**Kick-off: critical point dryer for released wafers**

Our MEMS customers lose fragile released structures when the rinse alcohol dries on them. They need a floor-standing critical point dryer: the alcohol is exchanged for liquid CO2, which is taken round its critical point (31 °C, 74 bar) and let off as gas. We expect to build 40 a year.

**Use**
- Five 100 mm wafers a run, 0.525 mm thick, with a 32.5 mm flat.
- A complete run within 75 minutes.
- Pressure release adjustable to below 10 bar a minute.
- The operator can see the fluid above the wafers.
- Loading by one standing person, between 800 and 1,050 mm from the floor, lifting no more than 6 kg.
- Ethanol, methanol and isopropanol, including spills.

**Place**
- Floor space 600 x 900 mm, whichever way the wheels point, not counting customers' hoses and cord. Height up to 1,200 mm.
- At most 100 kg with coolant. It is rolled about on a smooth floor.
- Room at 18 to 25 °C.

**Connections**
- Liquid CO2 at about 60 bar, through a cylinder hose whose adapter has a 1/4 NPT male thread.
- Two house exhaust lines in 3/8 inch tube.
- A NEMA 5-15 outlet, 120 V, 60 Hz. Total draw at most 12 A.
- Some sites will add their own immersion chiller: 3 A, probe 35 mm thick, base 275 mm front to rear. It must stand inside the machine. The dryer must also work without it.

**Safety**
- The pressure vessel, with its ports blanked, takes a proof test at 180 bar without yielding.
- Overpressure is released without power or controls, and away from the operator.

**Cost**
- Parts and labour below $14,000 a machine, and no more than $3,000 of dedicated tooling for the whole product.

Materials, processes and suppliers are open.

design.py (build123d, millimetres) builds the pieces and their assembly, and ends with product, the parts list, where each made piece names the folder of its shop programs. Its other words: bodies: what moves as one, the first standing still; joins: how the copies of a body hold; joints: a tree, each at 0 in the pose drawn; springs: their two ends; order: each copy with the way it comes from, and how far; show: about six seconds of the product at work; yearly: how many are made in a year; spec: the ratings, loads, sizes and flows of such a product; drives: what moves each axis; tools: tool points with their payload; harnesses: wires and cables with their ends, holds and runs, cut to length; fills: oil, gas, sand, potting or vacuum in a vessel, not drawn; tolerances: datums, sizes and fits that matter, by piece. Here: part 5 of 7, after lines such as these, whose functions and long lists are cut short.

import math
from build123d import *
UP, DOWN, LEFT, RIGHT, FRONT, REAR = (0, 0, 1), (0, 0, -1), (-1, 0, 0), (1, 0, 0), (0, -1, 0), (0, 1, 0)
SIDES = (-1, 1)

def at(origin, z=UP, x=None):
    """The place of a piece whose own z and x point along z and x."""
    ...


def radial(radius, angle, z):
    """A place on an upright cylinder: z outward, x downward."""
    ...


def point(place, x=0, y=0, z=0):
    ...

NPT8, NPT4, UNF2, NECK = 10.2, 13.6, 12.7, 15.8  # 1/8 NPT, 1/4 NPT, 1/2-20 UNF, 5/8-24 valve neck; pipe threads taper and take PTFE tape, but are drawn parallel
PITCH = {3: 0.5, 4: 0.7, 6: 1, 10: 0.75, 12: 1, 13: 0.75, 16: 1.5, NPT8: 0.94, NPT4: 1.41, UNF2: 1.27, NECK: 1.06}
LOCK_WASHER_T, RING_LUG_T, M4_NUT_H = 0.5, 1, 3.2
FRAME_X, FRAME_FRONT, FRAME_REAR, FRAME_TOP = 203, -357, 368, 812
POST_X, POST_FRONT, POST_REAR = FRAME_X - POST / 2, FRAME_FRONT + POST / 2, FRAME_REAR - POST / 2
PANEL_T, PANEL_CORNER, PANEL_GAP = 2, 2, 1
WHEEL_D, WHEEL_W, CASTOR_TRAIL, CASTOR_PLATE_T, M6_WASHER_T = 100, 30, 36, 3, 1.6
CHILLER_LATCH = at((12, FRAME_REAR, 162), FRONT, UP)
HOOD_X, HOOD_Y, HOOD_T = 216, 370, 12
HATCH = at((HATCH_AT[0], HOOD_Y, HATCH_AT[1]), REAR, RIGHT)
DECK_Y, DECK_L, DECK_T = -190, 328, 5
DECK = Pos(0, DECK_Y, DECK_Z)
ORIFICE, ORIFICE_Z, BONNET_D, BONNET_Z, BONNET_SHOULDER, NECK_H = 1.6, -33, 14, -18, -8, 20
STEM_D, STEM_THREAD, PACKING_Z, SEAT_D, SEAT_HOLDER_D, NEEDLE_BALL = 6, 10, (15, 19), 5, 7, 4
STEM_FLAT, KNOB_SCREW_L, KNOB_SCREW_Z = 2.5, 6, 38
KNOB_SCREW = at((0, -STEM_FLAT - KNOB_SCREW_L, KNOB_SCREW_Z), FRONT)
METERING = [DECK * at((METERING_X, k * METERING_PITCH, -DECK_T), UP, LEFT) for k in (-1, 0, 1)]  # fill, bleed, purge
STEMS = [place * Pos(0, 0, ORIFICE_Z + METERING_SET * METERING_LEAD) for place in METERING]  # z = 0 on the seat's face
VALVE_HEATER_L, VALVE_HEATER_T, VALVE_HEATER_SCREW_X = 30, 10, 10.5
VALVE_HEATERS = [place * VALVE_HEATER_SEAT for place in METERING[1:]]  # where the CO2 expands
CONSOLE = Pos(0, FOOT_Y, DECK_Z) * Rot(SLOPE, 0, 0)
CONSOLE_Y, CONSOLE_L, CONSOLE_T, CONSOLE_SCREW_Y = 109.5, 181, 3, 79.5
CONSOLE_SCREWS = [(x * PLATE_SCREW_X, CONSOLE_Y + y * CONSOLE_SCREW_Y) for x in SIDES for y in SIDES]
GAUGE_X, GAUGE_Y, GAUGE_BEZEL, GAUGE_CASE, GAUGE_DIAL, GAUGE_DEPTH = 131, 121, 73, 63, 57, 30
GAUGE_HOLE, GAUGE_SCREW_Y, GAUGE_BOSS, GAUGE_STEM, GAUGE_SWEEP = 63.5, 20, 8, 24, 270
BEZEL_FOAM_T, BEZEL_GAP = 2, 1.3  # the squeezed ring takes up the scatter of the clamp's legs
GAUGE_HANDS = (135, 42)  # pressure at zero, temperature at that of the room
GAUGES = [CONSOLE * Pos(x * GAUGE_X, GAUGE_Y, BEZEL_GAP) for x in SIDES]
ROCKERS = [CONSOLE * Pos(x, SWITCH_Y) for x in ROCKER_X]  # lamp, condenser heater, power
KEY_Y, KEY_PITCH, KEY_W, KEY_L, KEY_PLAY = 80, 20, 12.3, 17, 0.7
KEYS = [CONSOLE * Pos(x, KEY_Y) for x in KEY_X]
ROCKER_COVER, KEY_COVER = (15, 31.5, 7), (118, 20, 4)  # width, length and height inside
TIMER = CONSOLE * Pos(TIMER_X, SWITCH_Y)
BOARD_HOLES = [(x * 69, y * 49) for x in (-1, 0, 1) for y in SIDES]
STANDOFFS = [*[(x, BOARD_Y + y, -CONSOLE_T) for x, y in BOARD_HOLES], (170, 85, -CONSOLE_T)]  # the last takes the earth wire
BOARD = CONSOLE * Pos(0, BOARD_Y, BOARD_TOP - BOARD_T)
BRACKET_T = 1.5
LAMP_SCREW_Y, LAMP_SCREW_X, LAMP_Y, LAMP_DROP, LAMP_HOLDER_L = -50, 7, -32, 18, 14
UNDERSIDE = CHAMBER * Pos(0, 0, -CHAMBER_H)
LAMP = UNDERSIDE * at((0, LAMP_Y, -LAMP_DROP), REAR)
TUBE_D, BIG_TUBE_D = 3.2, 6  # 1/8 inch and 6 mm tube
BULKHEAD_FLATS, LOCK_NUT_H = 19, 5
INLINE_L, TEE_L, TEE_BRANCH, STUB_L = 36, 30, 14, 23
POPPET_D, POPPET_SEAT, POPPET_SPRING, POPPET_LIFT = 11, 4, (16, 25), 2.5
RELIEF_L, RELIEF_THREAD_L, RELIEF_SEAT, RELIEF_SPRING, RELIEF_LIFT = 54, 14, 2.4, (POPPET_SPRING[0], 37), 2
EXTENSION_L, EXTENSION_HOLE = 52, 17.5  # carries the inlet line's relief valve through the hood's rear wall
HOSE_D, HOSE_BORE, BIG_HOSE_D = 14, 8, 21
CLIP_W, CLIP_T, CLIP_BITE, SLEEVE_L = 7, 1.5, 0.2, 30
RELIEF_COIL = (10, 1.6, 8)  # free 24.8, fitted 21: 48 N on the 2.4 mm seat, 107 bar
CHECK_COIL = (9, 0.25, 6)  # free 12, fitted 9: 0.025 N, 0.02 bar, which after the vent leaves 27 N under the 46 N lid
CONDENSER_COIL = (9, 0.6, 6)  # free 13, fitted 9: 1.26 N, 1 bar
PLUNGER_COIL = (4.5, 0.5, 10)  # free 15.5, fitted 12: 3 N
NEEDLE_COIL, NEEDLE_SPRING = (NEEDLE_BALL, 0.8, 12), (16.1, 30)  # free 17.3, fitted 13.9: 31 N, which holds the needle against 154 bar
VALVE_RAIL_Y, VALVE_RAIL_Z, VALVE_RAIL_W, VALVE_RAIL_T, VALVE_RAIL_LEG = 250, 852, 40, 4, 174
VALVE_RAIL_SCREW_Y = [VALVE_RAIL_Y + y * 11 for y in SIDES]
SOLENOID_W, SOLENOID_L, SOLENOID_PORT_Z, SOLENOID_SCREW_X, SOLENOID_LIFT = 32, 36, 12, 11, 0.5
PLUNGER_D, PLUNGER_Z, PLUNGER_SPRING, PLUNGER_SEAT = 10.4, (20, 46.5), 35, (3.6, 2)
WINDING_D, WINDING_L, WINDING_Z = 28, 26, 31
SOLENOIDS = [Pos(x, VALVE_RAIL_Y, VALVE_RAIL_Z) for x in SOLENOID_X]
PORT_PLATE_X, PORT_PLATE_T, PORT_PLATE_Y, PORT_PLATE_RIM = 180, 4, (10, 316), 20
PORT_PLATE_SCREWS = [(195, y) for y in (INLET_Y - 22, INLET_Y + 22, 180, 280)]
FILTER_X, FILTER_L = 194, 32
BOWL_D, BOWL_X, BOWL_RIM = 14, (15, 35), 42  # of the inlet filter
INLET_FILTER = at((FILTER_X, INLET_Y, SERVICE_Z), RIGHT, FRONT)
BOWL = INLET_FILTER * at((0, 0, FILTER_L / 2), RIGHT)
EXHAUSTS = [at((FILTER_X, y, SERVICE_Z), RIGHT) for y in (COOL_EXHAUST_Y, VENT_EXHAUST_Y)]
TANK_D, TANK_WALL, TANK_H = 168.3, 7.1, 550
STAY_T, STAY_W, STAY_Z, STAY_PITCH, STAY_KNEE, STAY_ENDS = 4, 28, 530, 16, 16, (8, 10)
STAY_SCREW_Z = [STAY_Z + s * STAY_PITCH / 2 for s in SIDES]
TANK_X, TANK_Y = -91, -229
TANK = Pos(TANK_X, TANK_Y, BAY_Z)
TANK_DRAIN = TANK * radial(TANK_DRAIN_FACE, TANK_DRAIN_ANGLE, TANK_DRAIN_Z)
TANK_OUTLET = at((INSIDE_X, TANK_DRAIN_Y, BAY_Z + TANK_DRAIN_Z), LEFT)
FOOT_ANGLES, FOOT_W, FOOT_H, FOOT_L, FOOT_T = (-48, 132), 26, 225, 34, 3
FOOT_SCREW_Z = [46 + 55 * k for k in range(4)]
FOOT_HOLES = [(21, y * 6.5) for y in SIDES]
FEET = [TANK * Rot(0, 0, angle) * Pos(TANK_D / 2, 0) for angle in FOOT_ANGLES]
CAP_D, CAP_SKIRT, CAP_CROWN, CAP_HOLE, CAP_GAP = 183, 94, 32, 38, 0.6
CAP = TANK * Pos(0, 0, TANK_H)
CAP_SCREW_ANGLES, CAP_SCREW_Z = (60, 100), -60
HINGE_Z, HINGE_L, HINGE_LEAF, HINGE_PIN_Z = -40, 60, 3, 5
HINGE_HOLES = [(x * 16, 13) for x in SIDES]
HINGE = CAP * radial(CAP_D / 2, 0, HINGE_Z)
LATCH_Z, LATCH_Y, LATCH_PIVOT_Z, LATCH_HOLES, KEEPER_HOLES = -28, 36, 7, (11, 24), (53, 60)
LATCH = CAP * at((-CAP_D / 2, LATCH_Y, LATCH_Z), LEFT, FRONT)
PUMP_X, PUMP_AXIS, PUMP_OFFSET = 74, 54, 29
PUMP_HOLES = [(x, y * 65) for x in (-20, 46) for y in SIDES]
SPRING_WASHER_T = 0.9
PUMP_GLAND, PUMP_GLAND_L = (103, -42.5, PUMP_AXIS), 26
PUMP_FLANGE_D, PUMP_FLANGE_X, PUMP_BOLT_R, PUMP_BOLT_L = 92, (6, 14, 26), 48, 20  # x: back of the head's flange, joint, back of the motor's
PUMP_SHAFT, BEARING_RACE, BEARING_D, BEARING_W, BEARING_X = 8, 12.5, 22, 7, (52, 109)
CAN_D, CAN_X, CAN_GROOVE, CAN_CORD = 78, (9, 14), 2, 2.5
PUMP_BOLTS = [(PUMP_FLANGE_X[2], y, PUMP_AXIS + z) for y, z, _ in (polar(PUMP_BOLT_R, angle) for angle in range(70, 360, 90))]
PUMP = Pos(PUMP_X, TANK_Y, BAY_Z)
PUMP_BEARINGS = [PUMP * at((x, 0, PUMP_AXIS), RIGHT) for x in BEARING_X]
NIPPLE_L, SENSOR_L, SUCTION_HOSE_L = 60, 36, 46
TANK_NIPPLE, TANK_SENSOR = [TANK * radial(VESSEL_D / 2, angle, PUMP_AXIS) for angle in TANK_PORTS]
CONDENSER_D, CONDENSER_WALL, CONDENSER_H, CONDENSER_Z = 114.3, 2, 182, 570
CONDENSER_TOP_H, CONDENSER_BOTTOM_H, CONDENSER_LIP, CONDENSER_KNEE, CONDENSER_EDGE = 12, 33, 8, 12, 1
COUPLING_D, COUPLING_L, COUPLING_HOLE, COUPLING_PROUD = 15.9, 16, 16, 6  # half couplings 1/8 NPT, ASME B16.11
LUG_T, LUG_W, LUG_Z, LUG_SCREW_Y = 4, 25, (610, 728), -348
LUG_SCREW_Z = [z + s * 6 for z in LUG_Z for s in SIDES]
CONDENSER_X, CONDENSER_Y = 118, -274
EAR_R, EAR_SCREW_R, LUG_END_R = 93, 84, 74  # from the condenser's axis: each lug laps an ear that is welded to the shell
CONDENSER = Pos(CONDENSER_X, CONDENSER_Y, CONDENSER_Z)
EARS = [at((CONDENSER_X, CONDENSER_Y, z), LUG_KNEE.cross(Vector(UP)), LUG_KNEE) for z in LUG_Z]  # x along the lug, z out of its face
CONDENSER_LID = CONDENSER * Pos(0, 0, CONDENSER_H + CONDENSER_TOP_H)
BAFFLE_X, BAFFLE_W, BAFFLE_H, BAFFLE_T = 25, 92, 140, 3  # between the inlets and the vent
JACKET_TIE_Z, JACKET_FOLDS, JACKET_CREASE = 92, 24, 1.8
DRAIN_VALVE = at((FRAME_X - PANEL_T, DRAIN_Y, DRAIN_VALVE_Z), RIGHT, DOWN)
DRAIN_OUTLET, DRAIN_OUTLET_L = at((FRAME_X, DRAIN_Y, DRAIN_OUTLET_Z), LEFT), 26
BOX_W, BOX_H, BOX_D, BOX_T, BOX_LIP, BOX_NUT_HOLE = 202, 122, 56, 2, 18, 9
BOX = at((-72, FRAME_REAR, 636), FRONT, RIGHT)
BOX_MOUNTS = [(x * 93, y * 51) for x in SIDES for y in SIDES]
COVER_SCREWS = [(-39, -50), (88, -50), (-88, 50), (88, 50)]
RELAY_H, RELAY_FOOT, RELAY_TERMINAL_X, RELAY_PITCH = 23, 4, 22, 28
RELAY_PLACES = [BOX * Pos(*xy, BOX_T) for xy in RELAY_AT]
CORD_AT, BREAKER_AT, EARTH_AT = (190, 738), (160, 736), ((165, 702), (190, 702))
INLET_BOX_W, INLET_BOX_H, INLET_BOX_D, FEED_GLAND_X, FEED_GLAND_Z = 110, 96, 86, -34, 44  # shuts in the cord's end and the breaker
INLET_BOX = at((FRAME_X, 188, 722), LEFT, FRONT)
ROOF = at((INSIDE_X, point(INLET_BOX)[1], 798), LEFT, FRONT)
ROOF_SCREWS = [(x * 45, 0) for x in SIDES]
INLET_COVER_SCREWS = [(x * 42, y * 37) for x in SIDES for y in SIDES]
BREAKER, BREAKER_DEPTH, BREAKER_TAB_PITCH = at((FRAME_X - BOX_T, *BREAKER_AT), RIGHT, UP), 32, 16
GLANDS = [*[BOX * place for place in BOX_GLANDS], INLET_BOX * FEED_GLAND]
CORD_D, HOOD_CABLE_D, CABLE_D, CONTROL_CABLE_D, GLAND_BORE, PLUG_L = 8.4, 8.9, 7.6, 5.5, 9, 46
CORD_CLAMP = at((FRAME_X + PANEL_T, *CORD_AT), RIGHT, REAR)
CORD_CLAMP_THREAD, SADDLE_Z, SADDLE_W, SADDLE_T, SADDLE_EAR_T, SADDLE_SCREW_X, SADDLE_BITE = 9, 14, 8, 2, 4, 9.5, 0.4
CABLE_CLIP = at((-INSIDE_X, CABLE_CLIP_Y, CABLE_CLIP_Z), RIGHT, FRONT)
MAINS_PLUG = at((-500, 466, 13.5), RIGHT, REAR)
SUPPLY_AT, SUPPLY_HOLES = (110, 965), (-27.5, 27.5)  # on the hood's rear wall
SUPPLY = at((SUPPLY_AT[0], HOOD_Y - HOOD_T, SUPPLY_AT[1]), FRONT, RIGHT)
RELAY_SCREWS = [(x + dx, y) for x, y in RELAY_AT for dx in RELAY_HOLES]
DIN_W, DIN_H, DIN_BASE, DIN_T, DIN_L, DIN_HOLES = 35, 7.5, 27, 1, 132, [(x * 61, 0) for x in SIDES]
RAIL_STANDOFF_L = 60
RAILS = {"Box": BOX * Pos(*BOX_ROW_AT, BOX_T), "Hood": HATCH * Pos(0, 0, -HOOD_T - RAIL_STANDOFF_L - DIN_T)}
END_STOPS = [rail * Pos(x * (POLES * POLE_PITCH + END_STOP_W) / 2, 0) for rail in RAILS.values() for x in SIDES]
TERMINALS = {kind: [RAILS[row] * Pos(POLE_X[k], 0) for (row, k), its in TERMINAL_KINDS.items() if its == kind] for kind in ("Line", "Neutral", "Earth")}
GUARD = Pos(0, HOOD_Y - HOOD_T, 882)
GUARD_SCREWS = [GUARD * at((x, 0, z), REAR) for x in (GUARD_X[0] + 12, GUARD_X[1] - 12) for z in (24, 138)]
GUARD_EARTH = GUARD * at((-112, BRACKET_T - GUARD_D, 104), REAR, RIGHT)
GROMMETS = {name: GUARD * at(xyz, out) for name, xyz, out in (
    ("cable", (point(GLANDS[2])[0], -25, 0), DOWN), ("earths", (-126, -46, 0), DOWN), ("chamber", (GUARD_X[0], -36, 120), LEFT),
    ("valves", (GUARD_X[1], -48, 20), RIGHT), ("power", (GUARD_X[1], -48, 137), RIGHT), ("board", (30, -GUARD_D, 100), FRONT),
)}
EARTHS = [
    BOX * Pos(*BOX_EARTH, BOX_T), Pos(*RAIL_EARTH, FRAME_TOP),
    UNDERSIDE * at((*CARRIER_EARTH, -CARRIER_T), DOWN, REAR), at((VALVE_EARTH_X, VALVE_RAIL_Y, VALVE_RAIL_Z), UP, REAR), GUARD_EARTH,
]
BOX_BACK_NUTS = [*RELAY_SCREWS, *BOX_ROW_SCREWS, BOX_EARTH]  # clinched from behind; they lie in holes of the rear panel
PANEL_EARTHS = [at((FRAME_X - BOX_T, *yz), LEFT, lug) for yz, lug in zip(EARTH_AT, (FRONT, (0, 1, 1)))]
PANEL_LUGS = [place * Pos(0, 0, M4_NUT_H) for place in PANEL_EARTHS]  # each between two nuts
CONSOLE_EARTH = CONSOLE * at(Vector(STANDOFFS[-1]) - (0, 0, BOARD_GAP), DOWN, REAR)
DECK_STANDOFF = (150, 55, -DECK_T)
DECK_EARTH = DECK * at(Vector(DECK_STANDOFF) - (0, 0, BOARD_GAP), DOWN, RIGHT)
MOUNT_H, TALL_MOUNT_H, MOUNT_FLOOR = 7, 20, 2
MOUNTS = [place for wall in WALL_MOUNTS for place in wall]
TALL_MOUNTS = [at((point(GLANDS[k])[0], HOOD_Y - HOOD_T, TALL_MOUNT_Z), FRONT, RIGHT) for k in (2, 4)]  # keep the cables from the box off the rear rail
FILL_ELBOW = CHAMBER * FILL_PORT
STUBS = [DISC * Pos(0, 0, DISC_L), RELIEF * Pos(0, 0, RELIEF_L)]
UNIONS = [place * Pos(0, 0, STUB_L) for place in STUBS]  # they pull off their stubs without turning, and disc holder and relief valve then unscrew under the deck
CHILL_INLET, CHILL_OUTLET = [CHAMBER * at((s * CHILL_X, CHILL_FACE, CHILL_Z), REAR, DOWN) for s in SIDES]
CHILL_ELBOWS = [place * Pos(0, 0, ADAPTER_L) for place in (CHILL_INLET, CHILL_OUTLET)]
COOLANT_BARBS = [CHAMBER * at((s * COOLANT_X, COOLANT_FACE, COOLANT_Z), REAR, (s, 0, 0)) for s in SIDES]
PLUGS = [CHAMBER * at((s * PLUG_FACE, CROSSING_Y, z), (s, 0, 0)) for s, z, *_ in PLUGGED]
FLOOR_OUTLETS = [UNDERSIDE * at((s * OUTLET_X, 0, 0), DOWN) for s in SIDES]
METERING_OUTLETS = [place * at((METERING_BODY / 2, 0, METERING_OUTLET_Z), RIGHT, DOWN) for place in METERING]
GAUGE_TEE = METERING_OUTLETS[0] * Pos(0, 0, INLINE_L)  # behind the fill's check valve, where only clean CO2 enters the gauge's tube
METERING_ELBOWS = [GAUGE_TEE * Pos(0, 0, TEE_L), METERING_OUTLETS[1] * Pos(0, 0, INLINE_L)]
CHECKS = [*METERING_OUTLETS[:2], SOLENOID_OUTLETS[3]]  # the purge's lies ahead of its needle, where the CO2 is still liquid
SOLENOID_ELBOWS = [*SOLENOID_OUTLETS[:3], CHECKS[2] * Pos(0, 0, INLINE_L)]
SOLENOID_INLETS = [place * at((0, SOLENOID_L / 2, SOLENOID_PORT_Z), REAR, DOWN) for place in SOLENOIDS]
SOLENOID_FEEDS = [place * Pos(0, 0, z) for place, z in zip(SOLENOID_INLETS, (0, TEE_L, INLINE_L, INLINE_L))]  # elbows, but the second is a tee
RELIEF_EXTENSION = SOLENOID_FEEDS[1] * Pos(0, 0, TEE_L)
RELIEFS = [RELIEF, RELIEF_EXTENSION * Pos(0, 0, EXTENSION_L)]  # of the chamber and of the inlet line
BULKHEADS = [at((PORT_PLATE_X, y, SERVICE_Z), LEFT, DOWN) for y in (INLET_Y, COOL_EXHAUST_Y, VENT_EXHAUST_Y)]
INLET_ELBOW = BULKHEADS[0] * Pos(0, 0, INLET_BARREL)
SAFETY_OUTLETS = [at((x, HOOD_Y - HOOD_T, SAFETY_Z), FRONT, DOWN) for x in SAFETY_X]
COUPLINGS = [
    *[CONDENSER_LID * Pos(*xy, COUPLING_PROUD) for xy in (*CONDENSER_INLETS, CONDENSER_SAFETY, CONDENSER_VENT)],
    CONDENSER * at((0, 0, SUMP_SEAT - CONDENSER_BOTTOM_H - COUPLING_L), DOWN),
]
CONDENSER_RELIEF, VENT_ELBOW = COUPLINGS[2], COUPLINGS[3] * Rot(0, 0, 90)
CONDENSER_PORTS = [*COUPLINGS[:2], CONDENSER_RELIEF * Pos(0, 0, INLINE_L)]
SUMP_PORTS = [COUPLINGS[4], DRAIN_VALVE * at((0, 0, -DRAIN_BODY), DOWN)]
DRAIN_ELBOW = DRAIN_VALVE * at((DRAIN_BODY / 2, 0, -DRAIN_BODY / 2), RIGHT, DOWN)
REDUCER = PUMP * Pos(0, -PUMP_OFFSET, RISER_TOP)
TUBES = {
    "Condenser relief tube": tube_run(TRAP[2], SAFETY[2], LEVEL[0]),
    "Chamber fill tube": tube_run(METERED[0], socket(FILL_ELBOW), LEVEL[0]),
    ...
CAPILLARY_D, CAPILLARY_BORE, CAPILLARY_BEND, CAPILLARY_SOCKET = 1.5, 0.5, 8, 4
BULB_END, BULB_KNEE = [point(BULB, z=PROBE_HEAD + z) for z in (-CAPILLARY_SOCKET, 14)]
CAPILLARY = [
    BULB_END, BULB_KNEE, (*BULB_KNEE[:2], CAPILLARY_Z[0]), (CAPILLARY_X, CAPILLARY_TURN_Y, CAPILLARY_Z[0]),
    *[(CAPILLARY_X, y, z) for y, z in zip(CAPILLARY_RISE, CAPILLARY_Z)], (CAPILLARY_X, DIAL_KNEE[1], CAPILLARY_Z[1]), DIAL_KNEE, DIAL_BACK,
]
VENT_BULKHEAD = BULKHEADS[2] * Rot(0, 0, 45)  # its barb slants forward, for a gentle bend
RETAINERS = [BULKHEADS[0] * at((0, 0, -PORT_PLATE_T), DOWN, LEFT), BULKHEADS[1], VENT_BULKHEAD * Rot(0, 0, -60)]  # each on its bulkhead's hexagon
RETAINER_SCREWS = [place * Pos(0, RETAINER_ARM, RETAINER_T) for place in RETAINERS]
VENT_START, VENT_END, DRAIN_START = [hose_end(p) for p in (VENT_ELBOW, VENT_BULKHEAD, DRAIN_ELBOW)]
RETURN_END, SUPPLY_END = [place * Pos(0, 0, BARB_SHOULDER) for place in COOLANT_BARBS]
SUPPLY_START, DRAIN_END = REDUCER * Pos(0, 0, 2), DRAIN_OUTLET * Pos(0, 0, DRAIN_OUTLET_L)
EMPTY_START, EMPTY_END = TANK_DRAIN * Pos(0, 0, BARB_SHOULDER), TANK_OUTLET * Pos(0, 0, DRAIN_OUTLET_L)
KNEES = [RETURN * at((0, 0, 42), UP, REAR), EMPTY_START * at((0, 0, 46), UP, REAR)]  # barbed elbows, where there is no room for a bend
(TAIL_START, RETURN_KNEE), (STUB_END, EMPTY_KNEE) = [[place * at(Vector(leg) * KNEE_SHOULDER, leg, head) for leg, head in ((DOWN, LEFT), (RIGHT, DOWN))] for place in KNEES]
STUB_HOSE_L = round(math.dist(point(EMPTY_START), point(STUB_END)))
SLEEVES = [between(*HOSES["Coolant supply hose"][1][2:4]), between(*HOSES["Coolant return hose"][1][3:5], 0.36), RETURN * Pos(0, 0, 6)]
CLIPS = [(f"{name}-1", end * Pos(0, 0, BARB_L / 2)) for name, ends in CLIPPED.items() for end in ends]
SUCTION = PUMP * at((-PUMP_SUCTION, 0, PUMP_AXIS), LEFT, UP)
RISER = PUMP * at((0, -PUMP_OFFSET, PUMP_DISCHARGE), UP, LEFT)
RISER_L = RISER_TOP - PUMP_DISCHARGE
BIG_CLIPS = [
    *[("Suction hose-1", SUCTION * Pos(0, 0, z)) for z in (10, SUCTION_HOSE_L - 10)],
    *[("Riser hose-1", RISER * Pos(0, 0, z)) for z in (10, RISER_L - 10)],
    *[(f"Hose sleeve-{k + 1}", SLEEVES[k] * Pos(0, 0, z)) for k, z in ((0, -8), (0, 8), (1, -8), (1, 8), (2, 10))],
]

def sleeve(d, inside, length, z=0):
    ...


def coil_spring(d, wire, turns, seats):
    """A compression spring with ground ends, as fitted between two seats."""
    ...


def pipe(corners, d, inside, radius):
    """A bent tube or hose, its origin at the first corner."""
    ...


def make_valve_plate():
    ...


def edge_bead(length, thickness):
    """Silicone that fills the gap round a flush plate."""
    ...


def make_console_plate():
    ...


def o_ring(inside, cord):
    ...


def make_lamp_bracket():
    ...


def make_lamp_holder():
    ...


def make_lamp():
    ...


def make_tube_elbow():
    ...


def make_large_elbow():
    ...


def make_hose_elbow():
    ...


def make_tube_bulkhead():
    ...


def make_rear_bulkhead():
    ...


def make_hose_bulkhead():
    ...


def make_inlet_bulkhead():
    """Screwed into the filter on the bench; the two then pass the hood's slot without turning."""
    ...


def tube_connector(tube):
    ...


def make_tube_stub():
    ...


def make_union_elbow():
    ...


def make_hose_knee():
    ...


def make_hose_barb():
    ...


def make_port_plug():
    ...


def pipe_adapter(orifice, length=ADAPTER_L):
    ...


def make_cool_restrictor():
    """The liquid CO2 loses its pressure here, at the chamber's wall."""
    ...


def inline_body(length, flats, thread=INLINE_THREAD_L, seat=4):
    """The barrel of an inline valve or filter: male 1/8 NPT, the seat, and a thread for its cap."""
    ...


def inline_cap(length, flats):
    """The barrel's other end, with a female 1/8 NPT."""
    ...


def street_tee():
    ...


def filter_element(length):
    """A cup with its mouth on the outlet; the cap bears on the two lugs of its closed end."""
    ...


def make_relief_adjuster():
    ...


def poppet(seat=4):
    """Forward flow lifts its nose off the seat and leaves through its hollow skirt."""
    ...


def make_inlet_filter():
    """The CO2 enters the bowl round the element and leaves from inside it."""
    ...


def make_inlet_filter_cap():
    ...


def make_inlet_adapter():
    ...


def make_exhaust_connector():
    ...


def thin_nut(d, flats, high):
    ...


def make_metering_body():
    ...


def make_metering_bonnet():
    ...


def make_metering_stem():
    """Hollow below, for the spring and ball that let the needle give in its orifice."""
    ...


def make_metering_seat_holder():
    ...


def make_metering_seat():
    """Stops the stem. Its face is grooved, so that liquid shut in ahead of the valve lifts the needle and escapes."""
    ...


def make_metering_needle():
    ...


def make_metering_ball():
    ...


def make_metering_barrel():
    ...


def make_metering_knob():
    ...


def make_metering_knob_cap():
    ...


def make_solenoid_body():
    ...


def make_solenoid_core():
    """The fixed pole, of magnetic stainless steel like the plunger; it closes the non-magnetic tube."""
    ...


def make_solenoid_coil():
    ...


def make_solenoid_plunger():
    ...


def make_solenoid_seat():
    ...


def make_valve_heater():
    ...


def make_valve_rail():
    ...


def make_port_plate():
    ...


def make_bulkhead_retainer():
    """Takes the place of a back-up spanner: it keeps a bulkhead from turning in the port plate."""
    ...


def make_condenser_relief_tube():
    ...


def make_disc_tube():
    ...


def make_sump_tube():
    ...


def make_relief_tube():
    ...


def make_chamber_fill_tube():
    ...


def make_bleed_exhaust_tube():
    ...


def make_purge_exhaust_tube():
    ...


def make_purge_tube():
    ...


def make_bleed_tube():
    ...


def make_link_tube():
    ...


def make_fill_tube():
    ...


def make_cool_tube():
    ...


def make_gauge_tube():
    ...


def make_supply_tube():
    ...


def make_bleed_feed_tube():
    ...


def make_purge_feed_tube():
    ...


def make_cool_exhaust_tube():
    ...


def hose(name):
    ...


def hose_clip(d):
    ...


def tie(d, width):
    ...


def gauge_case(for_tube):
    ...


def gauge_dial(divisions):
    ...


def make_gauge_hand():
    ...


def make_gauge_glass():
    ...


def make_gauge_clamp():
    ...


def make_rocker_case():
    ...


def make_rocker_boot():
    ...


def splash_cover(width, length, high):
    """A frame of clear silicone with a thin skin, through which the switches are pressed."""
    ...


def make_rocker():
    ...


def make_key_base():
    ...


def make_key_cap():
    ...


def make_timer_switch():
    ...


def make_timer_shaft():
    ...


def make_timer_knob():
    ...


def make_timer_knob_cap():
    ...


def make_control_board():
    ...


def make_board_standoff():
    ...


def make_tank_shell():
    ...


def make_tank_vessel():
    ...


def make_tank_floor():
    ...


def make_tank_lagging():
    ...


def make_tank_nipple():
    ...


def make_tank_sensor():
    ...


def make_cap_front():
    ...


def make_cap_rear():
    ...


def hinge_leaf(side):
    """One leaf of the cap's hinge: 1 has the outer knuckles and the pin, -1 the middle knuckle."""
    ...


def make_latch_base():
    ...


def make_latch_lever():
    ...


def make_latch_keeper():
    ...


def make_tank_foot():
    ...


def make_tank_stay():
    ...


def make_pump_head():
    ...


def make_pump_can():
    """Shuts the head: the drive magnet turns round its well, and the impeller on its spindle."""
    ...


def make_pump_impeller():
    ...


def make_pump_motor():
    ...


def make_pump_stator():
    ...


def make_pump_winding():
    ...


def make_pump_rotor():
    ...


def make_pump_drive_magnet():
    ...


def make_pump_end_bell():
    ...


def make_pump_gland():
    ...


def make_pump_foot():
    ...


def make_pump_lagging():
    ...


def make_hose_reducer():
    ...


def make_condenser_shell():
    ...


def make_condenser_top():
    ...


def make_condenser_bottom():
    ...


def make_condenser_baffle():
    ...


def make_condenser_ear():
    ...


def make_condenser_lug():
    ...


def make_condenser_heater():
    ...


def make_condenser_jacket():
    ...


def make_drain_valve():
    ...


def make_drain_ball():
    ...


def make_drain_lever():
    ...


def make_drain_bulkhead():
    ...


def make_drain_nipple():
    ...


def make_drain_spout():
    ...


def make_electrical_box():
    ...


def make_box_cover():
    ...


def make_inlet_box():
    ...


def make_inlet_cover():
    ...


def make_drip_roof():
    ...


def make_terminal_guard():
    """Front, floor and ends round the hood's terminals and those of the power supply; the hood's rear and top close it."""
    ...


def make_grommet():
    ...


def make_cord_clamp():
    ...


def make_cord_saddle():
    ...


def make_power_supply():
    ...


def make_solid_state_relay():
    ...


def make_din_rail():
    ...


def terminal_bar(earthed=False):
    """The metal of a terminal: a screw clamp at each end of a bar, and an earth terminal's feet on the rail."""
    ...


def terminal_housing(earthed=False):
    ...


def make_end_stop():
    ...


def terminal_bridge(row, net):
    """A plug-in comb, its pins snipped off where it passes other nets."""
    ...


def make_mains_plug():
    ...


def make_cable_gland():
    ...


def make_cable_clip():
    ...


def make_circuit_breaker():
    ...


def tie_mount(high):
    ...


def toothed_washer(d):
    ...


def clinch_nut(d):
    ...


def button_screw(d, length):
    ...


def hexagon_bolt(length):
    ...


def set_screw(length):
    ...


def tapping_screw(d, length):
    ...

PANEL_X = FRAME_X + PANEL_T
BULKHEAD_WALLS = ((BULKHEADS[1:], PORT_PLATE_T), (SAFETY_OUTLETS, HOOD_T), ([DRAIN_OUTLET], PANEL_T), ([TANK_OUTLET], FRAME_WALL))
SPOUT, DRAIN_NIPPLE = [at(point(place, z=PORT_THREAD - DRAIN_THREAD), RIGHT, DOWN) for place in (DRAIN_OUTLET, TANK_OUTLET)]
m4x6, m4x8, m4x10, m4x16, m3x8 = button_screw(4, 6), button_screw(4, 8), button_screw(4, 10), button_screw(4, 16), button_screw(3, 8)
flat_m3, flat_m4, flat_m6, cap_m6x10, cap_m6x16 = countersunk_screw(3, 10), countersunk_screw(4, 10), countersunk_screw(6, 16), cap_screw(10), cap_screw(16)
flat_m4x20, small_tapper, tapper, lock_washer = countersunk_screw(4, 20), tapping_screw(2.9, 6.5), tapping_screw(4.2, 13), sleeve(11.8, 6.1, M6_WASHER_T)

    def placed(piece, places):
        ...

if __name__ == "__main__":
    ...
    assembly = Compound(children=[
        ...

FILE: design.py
        *placed(inline_body(RELIEF_L, 19, RELIEF_THREAD_L, RELIEF_SEAT), RELIEFS),  # Relief valve
        *placed(inline_cap(RELIEF_L, 19), RELIEFS),  # Relief cap
        *placed(poppet(RELIEF_SEAT), RELIEFS),  # Relief poppet
        *placed(coil_spring(*RELIEF_COIL, RELIEF_SPRING), [place * Pos(0, 0, RELIEF_SPRING[0]) for place in RELIEFS]),  # Relief spring
        *placed(make_relief_adjuster(), RELIEFS),  # Relief adjuster
        UNDERSIDE * make_lamp_bracket(),  # Lamp bracket-1
        *placed(m4x8, [UNDERSIDE * at((x * LAMP_SCREW_X, LAMP_SCREW_Y, -BRACKET_T), DOWN) for x in SIDES]),  # Lamp screw
        LAMP * make_lamp_holder(),  # Lamp holder-1
        LAMP * thin_nut(12, 15, 2.5),  # Lamp holder nut-1
        LAMP * make_lamp(),  # Lamp-1
        *placed(make_metering_body(), METERING),  # Metering valve
        *placed(make_metering_bonnet(), METERING),  # Metering bonnet
        *placed(sleeve(STEM_THREAD, STEM_D - 0.06, PACKING_Z[1] - PACKING_Z[0], PACKING_Z[0]), METERING),  # Metering packing
        *placed(sleeve(STEM_THREAD, STEM_D + 0.1, NECK_H - PACKING_Z[1], PACKING_Z[1]), METERING),  # Metering packing washer
        *placed(make_metering_stem(), STEMS),  # Metering stem
        *placed(make_metering_seat_holder(), STEMS),  # Metering seat holder
        *placed(make_metering_seat(), STEMS),  # Metering seat
        *placed(make_metering_needle(), STEMS),  # Metering needle
        *placed(make_metering_ball(), STEMS),  # Metering ball
        *placed(coil_spring(*NEEDLE_COIL, NEEDLE_SPRING), [place * Pos(0, 0, NEEDLE_SPRING[0]) for place in STEMS]),  # Metering spring
        *placed(sleeve(19, NECK, 4, DECK_T), METERING),  # Metering panel nut
        *placed(make_metering_barrel(), METERING),  # Metering barrel
        *placed(make_metering_knob(), METERING),  # Metering knob
        *placed(make_metering_knob_cap(), METERING),  # Metering knob cap
        *placed(set_screw(KNOB_SCREW_L), [place * KNOB_SCREW for place in METERING]),  # Knob screw
        *placed(inline_body(INLINE_L, 16), CHECKS),  # Check valve
        *placed(inline_cap(INLINE_L, 16), CHECKS),  # Check cap
        *placed(poppet(), CHECKS),  # Check poppet
        *placed(coil_spring(*CHECK_COIL, POPPET_SPRING), [place * Pos(0, 0, POPPET_SPRING[0]) for place in CHECKS]),  # Check spring
        GAUGE_TEE * street_tee(),  # Gauge tee-1
        *placed(make_port_plug(), PLUGS),  # Port plug
        CHILL_INLET * make_cool_restrictor(),  # Cool restrictor-1
        CHILL_OUTLET * pipe_adapter(4),  # Pipe adapter-1
        RELIEF_EXTENSION * pipe_adapter(4, EXTENSION_L),  # Relief extension-1
        *placed(make_tube_elbow(), [FILL_ELBOW, *CHILL_ELBOWS, METERING_ELBOWS[0], *SOLENOID_ELBOWS, SOLENOID_FEEDS[0], *SOLENOID_FEEDS[2:], INLET_ELBOW]),  # Tube elbow
        METERING_ELBOWS[1] * make_large_elbow(),  # Large elbow-1
        *placed(make_tube_stub(), STUBS),  # Tube stub
        *placed(make_union_elbow(), UNIONS),  # Union elbow
        *placed(tube_connector(TUBE_D), FLOOR_OUTLETS),  # Tube connector
        *placed(tube_connector(BIG_TUBE_D), [*CONDENSER_PORTS, *SUMP_PORTS, METERING_OUTLETS[2]]),  # Large connector
        *placed(make_hose_elbow(), [VENT_ELBOW, DRAIN_ELBOW]),  # Hose elbow
        *placed(make_hose_barb(), [*COOLANT_BARBS, TANK_DRAIN]),  # Hose barb
        Pos(0, VALVE_RAIL_Y, VALVE_RAIL_Z) * make_valve_rail(),  # Valve rail-1
        *placed(m4x8, [Pos(x * POST_X, y, FRAME_TOP + VALVE_RAIL_T) for x in SIDES for y in VALVE_RAIL_SCREW_Y]),  # Valve rail screw
        *placed(make_solenoid_body(), SOLENOIDS),  # Solenoid valve
        *placed(make_solenoid_core(), SOLENOIDS),  # Solenoid core
        *placed(make_solenoid_coil(), SOLENOIDS),  # Solenoid coil
        *placed(sleeve(WINDING_D, 13, WINDING_L, WINDING_Z), SOLENOIDS),  # Solenoid winding
        *placed(make_solenoid_plunger(), SOLENOIDS),  # Solenoid plunger
        *placed(make_solenoid_seat(), SOLENOIDS),  # Solenoid seat
        *placed(coil_spring(*PLUNGER_COIL, (PLUNGER_SPRING, PLUNGER_Z[1] + SOLENOID_LIFT)), [place * Pos(0, 0, PLUNGER_SPRING) for place in SOLENOIDS]),  # Solenoid spring
        *placed(m4x10, [place * at((x * SOLENOID_SCREW_X, 0, -VALVE_RAIL_T), DOWN) for place in SOLENOIDS for x in SIDES]),  # Solenoid screw
        *placed(make_valve_heater(), VALVE_HEATERS),  # Valve heater
        *placed(m4x16, [place * Pos(VALVE_HEATER_SCREW_X, 0, VALVE_HEATER_T) for place in VALVE_HEATERS]),  # Valve heater screw
        *placed(street_tee(), [SOLENOID_INLETS[1], SOLENOID_FEEDS[1]]),  # Supply tee
        *placed(inline_body(INLINE_L, 17), SOLENOID_INLETS[2:]),  # Outlet filter
        *placed(inline_cap(INLINE_L, 17), SOLENOID_INLETS[2:]),  # Outlet filter cap
        *placed(filter_element(POPPET_SPRING[1] - POPPET_SEAT), [place * Pos(0, 0, POPPET_SEAT) for place in SOLENOID_INLETS[2:]]),  # Outlet filter element
        Pos(0, 0, FRAME_TOP) * make_port_plate(),  # Port plate-1
        *placed(m4x8, [Pos(*xy, FRAME_TOP + PORT_PLATE_T) for xy in PORT_PLATE_SCREWS]),  # Port plate screw
        *placed(make_bulkhead_retainer(), RETAINERS),  # Bulkhead retainer
        *placed(m4x8, RETAINER_SCREWS),  # Retainer screw
        BULKHEADS[0] * make_inlet_bulkhead(),  # Inlet bulkhead-1
        BULKHEADS[0] * thin_nut(NECK, 22, 5),  # Inlet bulkhead nut-1
        BULKHEADS[1] * make_tube_bulkhead(),  # Tube bulkhead-1
        VENT_BULKHEAD * make_hose_bulkhead(),  # Hose bulkhead-1
        *placed(make_rear_bulkhead(), SAFETY_OUTLETS),  # Rear bulkhead
        *placed(thin_nut(NPT4, BULKHEAD_FLATS, LOCK_NUT_H), [place * at((0, 0, -wall), DOWN) for places, wall in BULKHEAD_WALLS for place in places]),  # Bulkhead nut
        *placed(make_exhaust_connector(), EXHAUSTS),  # Exhaust connector
        INLET_FILTER * make_inlet_filter(),  # Inlet filter-1
        BOWL * make_inlet_filter_cap(),  # Inlet filter cap-1
        BOWL * Pos(0, 0, BOWL_X[0]) * filter_element(BOWL_X[1] - BOWL_X[0]),  # Inlet filter element-1
        INLET_FILTER * Pos(0, 0, FILTER_L) * make_inlet_adapter(),  # Inlet adapter-1
        Pos(TUBES["Relief tube"][0]) * make_relief_tube(),  # Relief tube-1
        Pos(TUBES["Disc tube"][0]) * make_disc_tube(),  # Disc tube-1
        Pos(TUBES["Condenser relief tube"][0]) * make_condenser_relief_tube(),  # Condenser relief tube-1
        Pos(TUBES["Sump tube"][0]) * make_sump_tube(),  # Sump tube-1
        Pos(TUBES["Chamber fill tube"][0]) * make_chamber_fill_tube(),  # Chamber fill tube-1
        Pos(TUBES["Bleed exhaust tube"][0]) * make_bleed_exhaust_tube(),  # Bleed exhaust tube-1
        Pos(TUBES["Purge exhaust tube"][0]) * make_purge_exhaust_tube(),  # Purge exhaust tube-1
        Pos(TUBES["Purge tube"][0]) * make_purge_tube(),  # Purge tube-1
        Pos(TUBES["Bleed tube"][0]) * make_bleed_tube(),  # Bleed tube-1
        Pos(TUBES["Link tube"][0]) * make_link_tube(),  # Link tube-1
        Pos(TUBES["Fill tube"][0]) * make_fill_tube(),  # Fill tube-1
        Pos(TUBES["Cool tube"][0]) * make_cool_tube(),  # Cool tube-1
        Pos(TUBES["Gauge tube"][0]) * make_gauge_tube(),  # Gauge tube-1
        Pos(TUBES["Supply tube"][0]) * make_supply_tube(),  # Supply tube-1
        Pos(TUBES["Bleed feed tube"][0]) * make_bleed_feed_tube(),  # Bleed feed tube-1
        Pos(TUBES["Purge feed tube"][0]) * make_purge_feed_tube(),  # Purge feed tube-1
        Pos(TUBES["Cool exhaust tube"][0]) * make_cool_exhaust_tube(),  # Cool exhaust tube-1
        CONSOLE * make_console_plate(),  # Console plate-1
        *placed(flat_m3, [CONSOLE * Pos(xy) for xy in CONSOLE_SCREWS]),  # Console screw
        CONSOLE * Pos(0, CONSOLE_Y) * edge_bead(CONSOLE_L, CONSOLE_T),  # Console bead-1
        GAUGES[0] * gauge_case(for_tube=True),  # Pressure gauge-1
        GAUGES[0] * gauge_dial(10),  # Pressure dial-1
        GAUGES[0] * Rot(0, 0, GAUGE_HANDS[0]) * make_gauge_hand(),  # Pressure pointer-1
        GAUGES[0] * make_gauge_glass(),  # Pressure gauge glass-1
        GAUGES[1] * gauge_case(for_tube=False),  # Thermometer-1
        GAUGES[1] * gauge_dial(9),  # Thermometer dial-1
        GAUGES[1] * Rot(0, 0, GAUGE_HANDS[1]) * make_gauge_hand(),  # Thermometer pointer-1
        GAUGES[1] * make_gauge_glass(),  # Thermometer glass-1
        Pos(BULB_END) * pipe(CAPILLARY, CAPILLARY_D, CAPILLARY_BORE, CAPILLARY_BEND),  # Thermometer capillary-1
        *placed(sleeve(GAUGE_BEZEL - 1, GAUGE_HOLE, BEZEL_FOAM_T, -(BEZEL_GAP + BEZEL_FOAM_T) / 2), GAUGES),  # Bezel gasket
        *placed(make_gauge_clamp(), GAUGES),  # Gauge clamp
        *placed(m4x8, [place * at((0, y * GAUGE_SCREW_Y, -GAUGE_DEPTH - BRACKET_T), DOWN) for place in GAUGES for y in SIDES]),  # Gauge screw
        *placed(make_rocker_case(), ROCKERS),  # Rocker switch
        *placed(make_rocker(), ROCKERS),  # Rocker
        *placed(make_rocker_boot(), ROCKERS[1:]),  # Rocker boot
        *placed(splash_cover(*ROCKER_COVER), ROCKERS),  # Rocker cover
        TIMER * make_timer_switch(),  # Timer switch-1
        TIMER * make_timer_shaft(),  # Timer shaft-1
        TIMER * thin_nut(10, 13, 2.2),  # Timer nut-1
        TIMER * make_timer_knob(),  # Timer knob-1
        TIMER * make_timer_knob_cap(),  # Timer knob cap-1
        BOARD * make_control_board(),  # Control board-1
        *placed(make_key_base(), KEYS),  # Key switch
        *placed(make_key_cap(), KEYS),  # Key cap
        CONSOLE * Pos(0, KEY_Y) * splash_cover(*KEY_COVER),  # Key cover-1
        *placed(make_board_standoff(), [*[CONSOLE * Pos(xyz) for xyz in STANDOFFS], DECK * Pos(DECK_STANDOFF)]),  # Board standoff
        *placed(m3x8, [BOARD * at((*xy, 0), DOWN) for xy in BOARD_HOLES]),  # Board screw
        TANK * make_tank_floor(),  # Tank floor-1
        TANK * make_tank_vessel(),  # Tank vessel-1
        TANK * make_tank_lagging(),  # Tank lagging-1
        TANK * make_tank_shell(),  # Tank shell-1
        TANK_NIPPLE * make_tank_nipple(),  # Tank nipple-1
        TANK_SENSOR * make_tank_sensor(),  # Tank sensor-1
        *placed(make_tank_foot(), FEET),  # Tank foot
        *placed(tapper, [place * at((FOOT_T, 0, z), RIGHT) for place in FEET for z in FOOT_SCREW_Z]),  # Tank screw
        *placed(m4x8, [place * Pos(*xy, FOOT_T) for place in FEET for xy in FOOT_HOLES]),  # Foot screw
        Pos(0, 0, STAY_Z) * make_tank_stay(),  # Tank stay-1
        *placed(tapper, [at((TANK_X - TANK_D / 2 - STAY_T, TANK_Y, z), LEFT) for z in STAY_SCREW_Z]),  # Stay tank screw
        *placed(m4x8, [at((-FRAME_X, POST_FRONT, z), LEFT) for z in STAY_SCREW_Z]),  # Stay post screw
        CAP * make_cap_rear(),  # Cap rear-1
        CAP * make_cap_front(),  # Cap front-1
        *placed(tapping_screw(4.2, 16), [CAP * radial(CAP_D / 2, angle, CAP_SCREW_Z) for angle in CAP_SCREW_ANGLES]),  # Cap screw
        HINGE * hinge_leaf(1),  # Hinge fixed leaf-1
        HINGE * hinge_leaf(-1),  # Hinge moving leaf-1
        *placed(tapping_screw(2.9, 9.5), [HINGE * Pos(x, s * y, HINGE_LEAF) for s in SIDES for x, y in HINGE_HOLES]),  # Hinge screw
        *placed(make_latch_base(), [LATCH, CHILLER_LATCH]),  # Latch base
        *placed(make_latch_lever(), [LATCH, CHILLER_LATCH]),  # Latch lever
        *placed(small_tapper, [LATCH * Pos(x, 0, 1) for x in LATCH_HOLES]),  # Latch screw
        *placed(button_screw(3, 5), [CHILLER_LATCH * Pos(x, 0, 1) for x in LATCH_HOLES]),  # Chiller latch screw
        *placed(clinch_nut(3), [CHILLER_LATCH * at((x, 0, -PANEL_T), DOWN) for x in LATCH_HOLES]),  # Chiller latch nut
        LATCH * make_latch_keeper(),  # Latch keeper-1
        *placed(small_tapper, [LATCH * Pos(x, 0, 1) for x in KEEPER_HOLES]),  # Keeper screw
        PUMP * make_pump_motor(),  # Pump motor-1
        PUMP * make_pump_stator(),  # Pump stator-1
        PUMP * make_pump_winding(),  # Pump winding-1
        PUMP * make_pump_rotor(),  # Pump rotor-1
        *placed(sleeve(BEARING_D, BEARING_RACE + 0.1, BEARING_W), PUMP_BEARINGS),  # Pump outer race
        *placed(sleeve(BEARING_RACE, PUMP_SHAFT, BEARING_W), PUMP_BEARINGS),  # Pump inner race
        PUMP * make_pump_drive_magnet(),  # Pump drive magnet-1
        PUMP * make_pump_can(),  # Pump can-1
        PUMP * at((sum(CAN_X) / 2, 0, PUMP_AXIS), RIGHT) * o_ring(CAN_D - CAN_GROOVE - CAN_CORD, CAN_CORD),  # Pump seal-1
        *placed(hexagon_bolt(PUMP_BOLT_L), [PUMP * at(xyz, RIGHT) for xyz in PUMP_BOLTS]),  # Pump bolt
        PUMP * make_pump_end_bell(),  # Pump end bell-1
        PUMP * at(PUMP_GLAND, FRONT) * make_pump_gland(),  # Pump gland-1
        PUMP * make_pump_foot(),  # Pump foot-1
        PUMP * make_pump_head(),  # Pump head-1
        PUMP * make_pump_impeller(),  # Pump impeller-1
        *placed(sleeve(7.6, 4.1, SPRING_WASHER_T), [PUMP * Pos(*xy, 2) for xy in PUMP_HOLES]),  # Pump washer
        *placed(m4x8, [PUMP * Pos(*xy, 2 + SPRING_WASHER_T) for xy in PUMP_HOLES]),  # Pump screw
        PUMP * make_pump_lagging(),  # Pump lagging-1
        SUCTION * sleeve(BIG_HOSE_D, HOSE_D, SUCTION_HOSE_L),  # Suction hose-1
        RISER * sleeve(BIG_HOSE_D, HOSE_D, RISER_L),  # Riser hose-1
        REDUCER * make_hose_reducer(),  # Hose reducer-1
        Pos(point(SUPPLY_START)) * hose("Coolant supply hose"),  # Coolant supply hose-1
        Pos(point(RETURN_END)) * hose("Coolant return hose"),  # Coolant return hose-1
        Pos(point(VENT_START)) * hose("Vent hose"),  # Vent hose-1
        Pos(point(DRAIN_START)) * hose("Drain hose"),  # Drain hose-1
        Pos(point(EMPTY_KNEE)) * hose("Tank drain hose"),  # Tank drain hose-1
        Pos(point(TAIL_START)) * hose("Return tail hose"),  # Return tail hose-1
        EMPTY_START * sleeve(HOSE_D, HOSE_BORE, STUB_HOSE_L),  # Tank stub hose-1
        *placed(make_hose_knee(), KNEES),  # Hose knee
        *placed(sleeve(BIG_HOSE_D, HOSE_D, SLEEVE_L, -SLEEVE_L / 2), SLEEVES),  # Hose sleeve
        *placed(hose_clip(HOSE_D), [place for _, place in CLIPS]),  # Hose clip
        *placed(hose_clip(BIG_HOSE_D), [place for _, place in BIG_CLIPS]),  # Large hose clip
        CONDENSER * make_condenser_shell(),  # Condenser shell-1
        CONDENSER_LID * make_condenser_top(),  # Condenser top-1
        CONDENSER * make_condenser_bottom(),  # Condenser bottom-1
        *placed(sleeve(COUPLING_D, NPT8, COUPLING_L, -COUPLING_L), COUPLINGS),  # Half coupling
        CONDENSER * Pos(BAFFLE_X, 0, CONDENSER_H + CONDENSER_LIP) * make_condenser_baffle(),  # Condenser baffle-1
        *placed(make_condenser_ear(), EARS),  # Condenser ear
        *placed(lock_washer, [place * Pos(EAR_SCREW_R, 0, LUG_T / 2) for place in EARS]),  # Ear washer
        *placed(cap_m6x10, [place * Pos(EAR_SCREW_R, 0, LUG_T / 2 + M6_WASHER_T) for place in EARS]),  # Ear screw
        *placed(make_condenser_lug(), [Pos(CONDENSER_X, CONDENSER_Y, z) for z in LUG_Z]),  # Condenser lug
        *placed(m4x8, [at((FRAME_X, LUG_SCREW_Y, z), RIGHT) for z in LUG_SCREW_Z]),  # Lug screw
        CONDENSER * make_condenser_heater(),  # Condenser heater-1
        CONDENSER_RELIEF * inline_body(INLINE_L, 16),  # Condenser relief valve-1
        CONDENSER_RELIEF * inline_cap(INLINE_L, 16),  # Condenser relief cap-1
        CONDENSER_RELIEF * poppet(),  # Condenser relief poppet-1
        CONDENSER_RELIEF * Pos(0, 0, POPPET_SPRING[0]) * coil_spring(*CONDENSER_COIL, POPPET_SPRING),  # Condenser relief spring-1
        CONDENSER * make_condenser_jacket(),  # Condenser jacket-1
        CONDENSER * Pos(0, 0, JACKET_TIE_Z) * Rot(0, 0, 150) * tie(132, 3),  # Jacket tie-1
        *placed(tie(64, 3), [SUCTION * Pos(0, 0, z) * Rot(0, 0, -70) for z in (12, 46)]),  # Lagging tie

        DRAIN_VALVE * make_valve_plate(),  # Valve plate-1
        DRAIN_VALVE * make_drain_valve(),  # Drain valve-1
        DRAIN_VALVE * make_drain_ball(),  # Drain valve ball-1
        DRAIN_VALVE * Pos(0, 0, 2 * PANEL_T) * thin_nut(NECK, 22, 5),  # Drain valve nut-1
        DRAIN_VALVE * Rot(0, 0, 90) * make_drain_lever(),  # Drain lever-1
        *placed(make_drain_bulkhead(), [DRAIN_OUTLET, TANK_OUTLET]),  # Drain bulkhead
        DRAIN_NIPPLE * make_drain_nipple(),  # Drain nipple-1
        SPOUT * make_drain_spout(),  # Drain spout-1
        BOX * make_electrical_box(),  # Electrical box-1
        *placed(clinch_nut(4), [BOX * Pos(*xy, BOX_T) for xy in BOX_MOUNTS]),  # Box nut
        *placed(clinch_nut(4), [BOX * at((*xy, BOX_D - BOX_T), DOWN) for xy in COVER_SCREWS]),  # Cover nut
        *placed(clinch_nut(4), [BOX * at((*xy, 0), DOWN) for xy in BOX_BACK_NUTS]),  # Box back nut
        *placed(m4x6, [BOX * at((*xy, -PANEL_T), DOWN) for xy in BOX_MOUNTS]),  # Box screw
        BOX * make_box_cover(),  # Box cover-1
        *placed(m4x6, [BOX * Pos(*xy, BOX_D + BOX_T) for xy in COVER_SCREWS]),  # Cover screw
        SUPPLY * make_power_supply(),  # Power supply-1
        *placed(button_screw(3, 16), [SUPPLY * at((x, 0, -HOOD_T), DOWN) for x in SUPPLY_HOLES]),  # Supply screw
        *placed(make_solid_state_relay(), RELAY_PLACES),  # Solid state relay
        *placed(m4x8, [BOX * Pos(*xy, BOX_T + RELAY_FOOT) for xy in RELAY_SCREWS]),  # Relay screw
        *placed(make_din_rail(), RAILS.values()),  # DIN rail
        *placed(m4x6, [RAILS["Box"] * Pos(*xy, DIN_T) for xy in DIN_HOLES]),  # DIN rail screw
        *placed(thin_nut(4, 7, RAIL_STANDOFF_L), [RAILS["Hood"] * Pos(*xy, DIN_T) for xy in DIN_HOLES]),  # Rail standoff
        *placed(m4x8, [RAILS["Hood"] * at((*xy, 0), DOWN) for xy in DIN_HOLES]),  # Strip screw
        *placed(flat_m4x20, [HATCH * Pos(xy) for xy in DIN_HOLES]),  # Standoff screw
        *placed(terminal_housing(), TERMINALS["Line"]),  # Line terminal
        *placed(terminal_bar(), TERMINALS["Line"]),  # Line terminal bar
        *placed(terminal_housing(), TERMINALS["Neutral"]),  # Neutral terminal
        *placed(terminal_bar(), TERMINALS["Neutral"]),  # Neutral terminal bar
        *placed(terminal_housing(earthed=True), TERMINALS["Earth"]),  # Earth terminal
        *placed(terminal_bar(earthed=True), TERMINALS["Earth"]),  # Earth terminal bar
        *placed(make_end_stop(), END_STOPS),  # End stop
        RAILS["Box"] * terminal_bridge("Box", "N"),  # Box bridge N-1
        RAILS["Box"] * terminal_bridge("Box", "LC"),  # Box bridge LC-1
        RAILS["Box"] * terminal_bridge("Box", "L"),  # Box bridge L-1
        RAILS["Hood"] * terminal_bridge("Hood", "N"),  # Hood bridge N-1
        RAILS["Hood"] * terminal_bridge("Hood", "LS"),  # Hood bridge LS-1
        *placed(tie_mount(MOUNT_H), MOUNTS),  # Tie mount
        *placed(tie_mount(TALL_MOUNT_H), TALL_MOUNTS),  # Tall tie mount
        *placed(tapping_screw(2.9, 9.5), [place * Pos(0, 0, MOUNT_FLOOR) for place in MOUNTS + TALL_MOUNTS]),  # Mount screw
        *placed(toothed_washer(4), EARTHS + PANEL_EARTHS),  # Earth washer
        *placed(m4x6, [place * Pos(0, 0, LOCK_WASHER_T) for place in EARTHS]),  # Bonding screw
        CONSOLE_EARTH * toothed_washer(3),  # Console earth washer-1
        CONSOLE_EARTH * Pos(0, 0, LOCK_WASHER_T) * m3x8,  # Console earth screw-1
        DECK_EARTH * toothed_washer(3),  # Deck earth washer-1
        DECK_EARTH * Pos(0, 0, LOCK_WASHER_T) * m3x8,  # Deck earth screw-1
        *placed(make_cable_gland(), GLANDS),  # Cable gland
        *placed(thin_nut(16, 19, 3), [*[place * at((0, 0, -BOX_T), DOWN) for place in GLANDS], CORD_CLAMP * at((0, 0, -PANEL_T - BOX_T), DOWN)]),  # Gland nut
        CORD_CLAMP * make_cord_clamp(),  # Cord clamp-1
        CORD_CLAMP * make_cord_saddle(),  # Cord saddle-1
        *placed(button_screw(3, 16), [CORD_CLAMP * at((x * SADDLE_SCREW_X, SADDLE_EAR_T, SADDLE_Z), REAR) for x in SIDES]),  # Saddle screw
        INLET_BOX * make_inlet_box(),  # Inlet box-1
        *placed(clinch_nut(4), [INLET_BOX * at((*xy, INLET_BOX_D - BOX_T), DOWN) for xy in INLET_COVER_SCREWS]),  # Inlet cover nut
        INLET_BOX * make_inlet_cover(),  # Inlet cover-1
        *placed(m4x6, [INLET_BOX * Pos(*xy, INLET_BOX_D + BOX_T) for xy in INLET_COVER_SCREWS]),  # Inlet cover screw
        ROOF * make_drip_roof(),  # Drip roof-1
        *placed(m4x6, [ROOF * Pos(*xy, BOX_T) for xy in ROOF_SCREWS]),  # Roof screw
        GUARD * make_terminal_guard(),  # Terminal guard-1
        *placed(clinch_nut(4), [place * at((0, 0, -BRACKET_T), DOWN) for place in (*GUARD_SCREWS, GUARD_EARTH)]),  # Guard nut
        *placed(flat_m4x20, [place * Pos(0, 0, HOOD_T) for place in GUARD_SCREWS]),  # Guard screw
        *placed(make_grommet(), GROMMETS.values()),  # Grommet
        GLANDS[4] * sleeve(GLAND_BORE + 0.8, CONTROL_CABLE_D, 13),  # Gland insert-1
        BREAKER * make_circuit_breaker(),  # Circuit breaker-1
        at((PANEL_X, *BREAKER_AT), RIGHT) * thin_nut(10, 13, 2.2),  # Breaker nut-1
        *placed(m4x16, [at((PANEL_X, *yz), RIGHT) for yz in EARTH_AT]),  # Earth screw
        *placed(thin_nut(4, 7, M4_NUT_H), [*[place * Pos(0, 0, LOCK_WASHER_T) for place in PANEL_EARTHS], *[place * Pos(0, 0, LOCK_WASHER_T + RING_LUG_T) for place in PANEL_LUGS]]),  # Earth nut
        MAINS_PLUG * make_mains_plug(),  # Mains plug-1
        CABLE_CLIP * make_cable_clip(),  # Cable clip-1
        CABLE_CLIP * Pos(0, 0, 2.4) * m4x6,  # Clip screw-1
    ])


# Pieces

def thread(male, d, start, end, pitch=None):
    start, end = [(0, 0, v) if isinstance(v, (int, float)) else v for v in (start, end)]
    return {"male": male, "d": d, "pitch": pitch or PITCH[d], "from": start, "to": end}


def made(material, finish, *names, **more):
    return {name: {"folder": name.lower().replace(" ", "_"), "material": material, "finish": finish, **more} for name in names}


def bought(name, material, finish, grams, *threads, **more):
    return {"bought": name, "material": material, "finish": finish, "grams": grams, **({"threads": list(threads)} if threads else {}), **more}


def fitting(name, grams, *threads):
    return bought(name, "stainless steel 316", "stainless steel", grams, *threads)
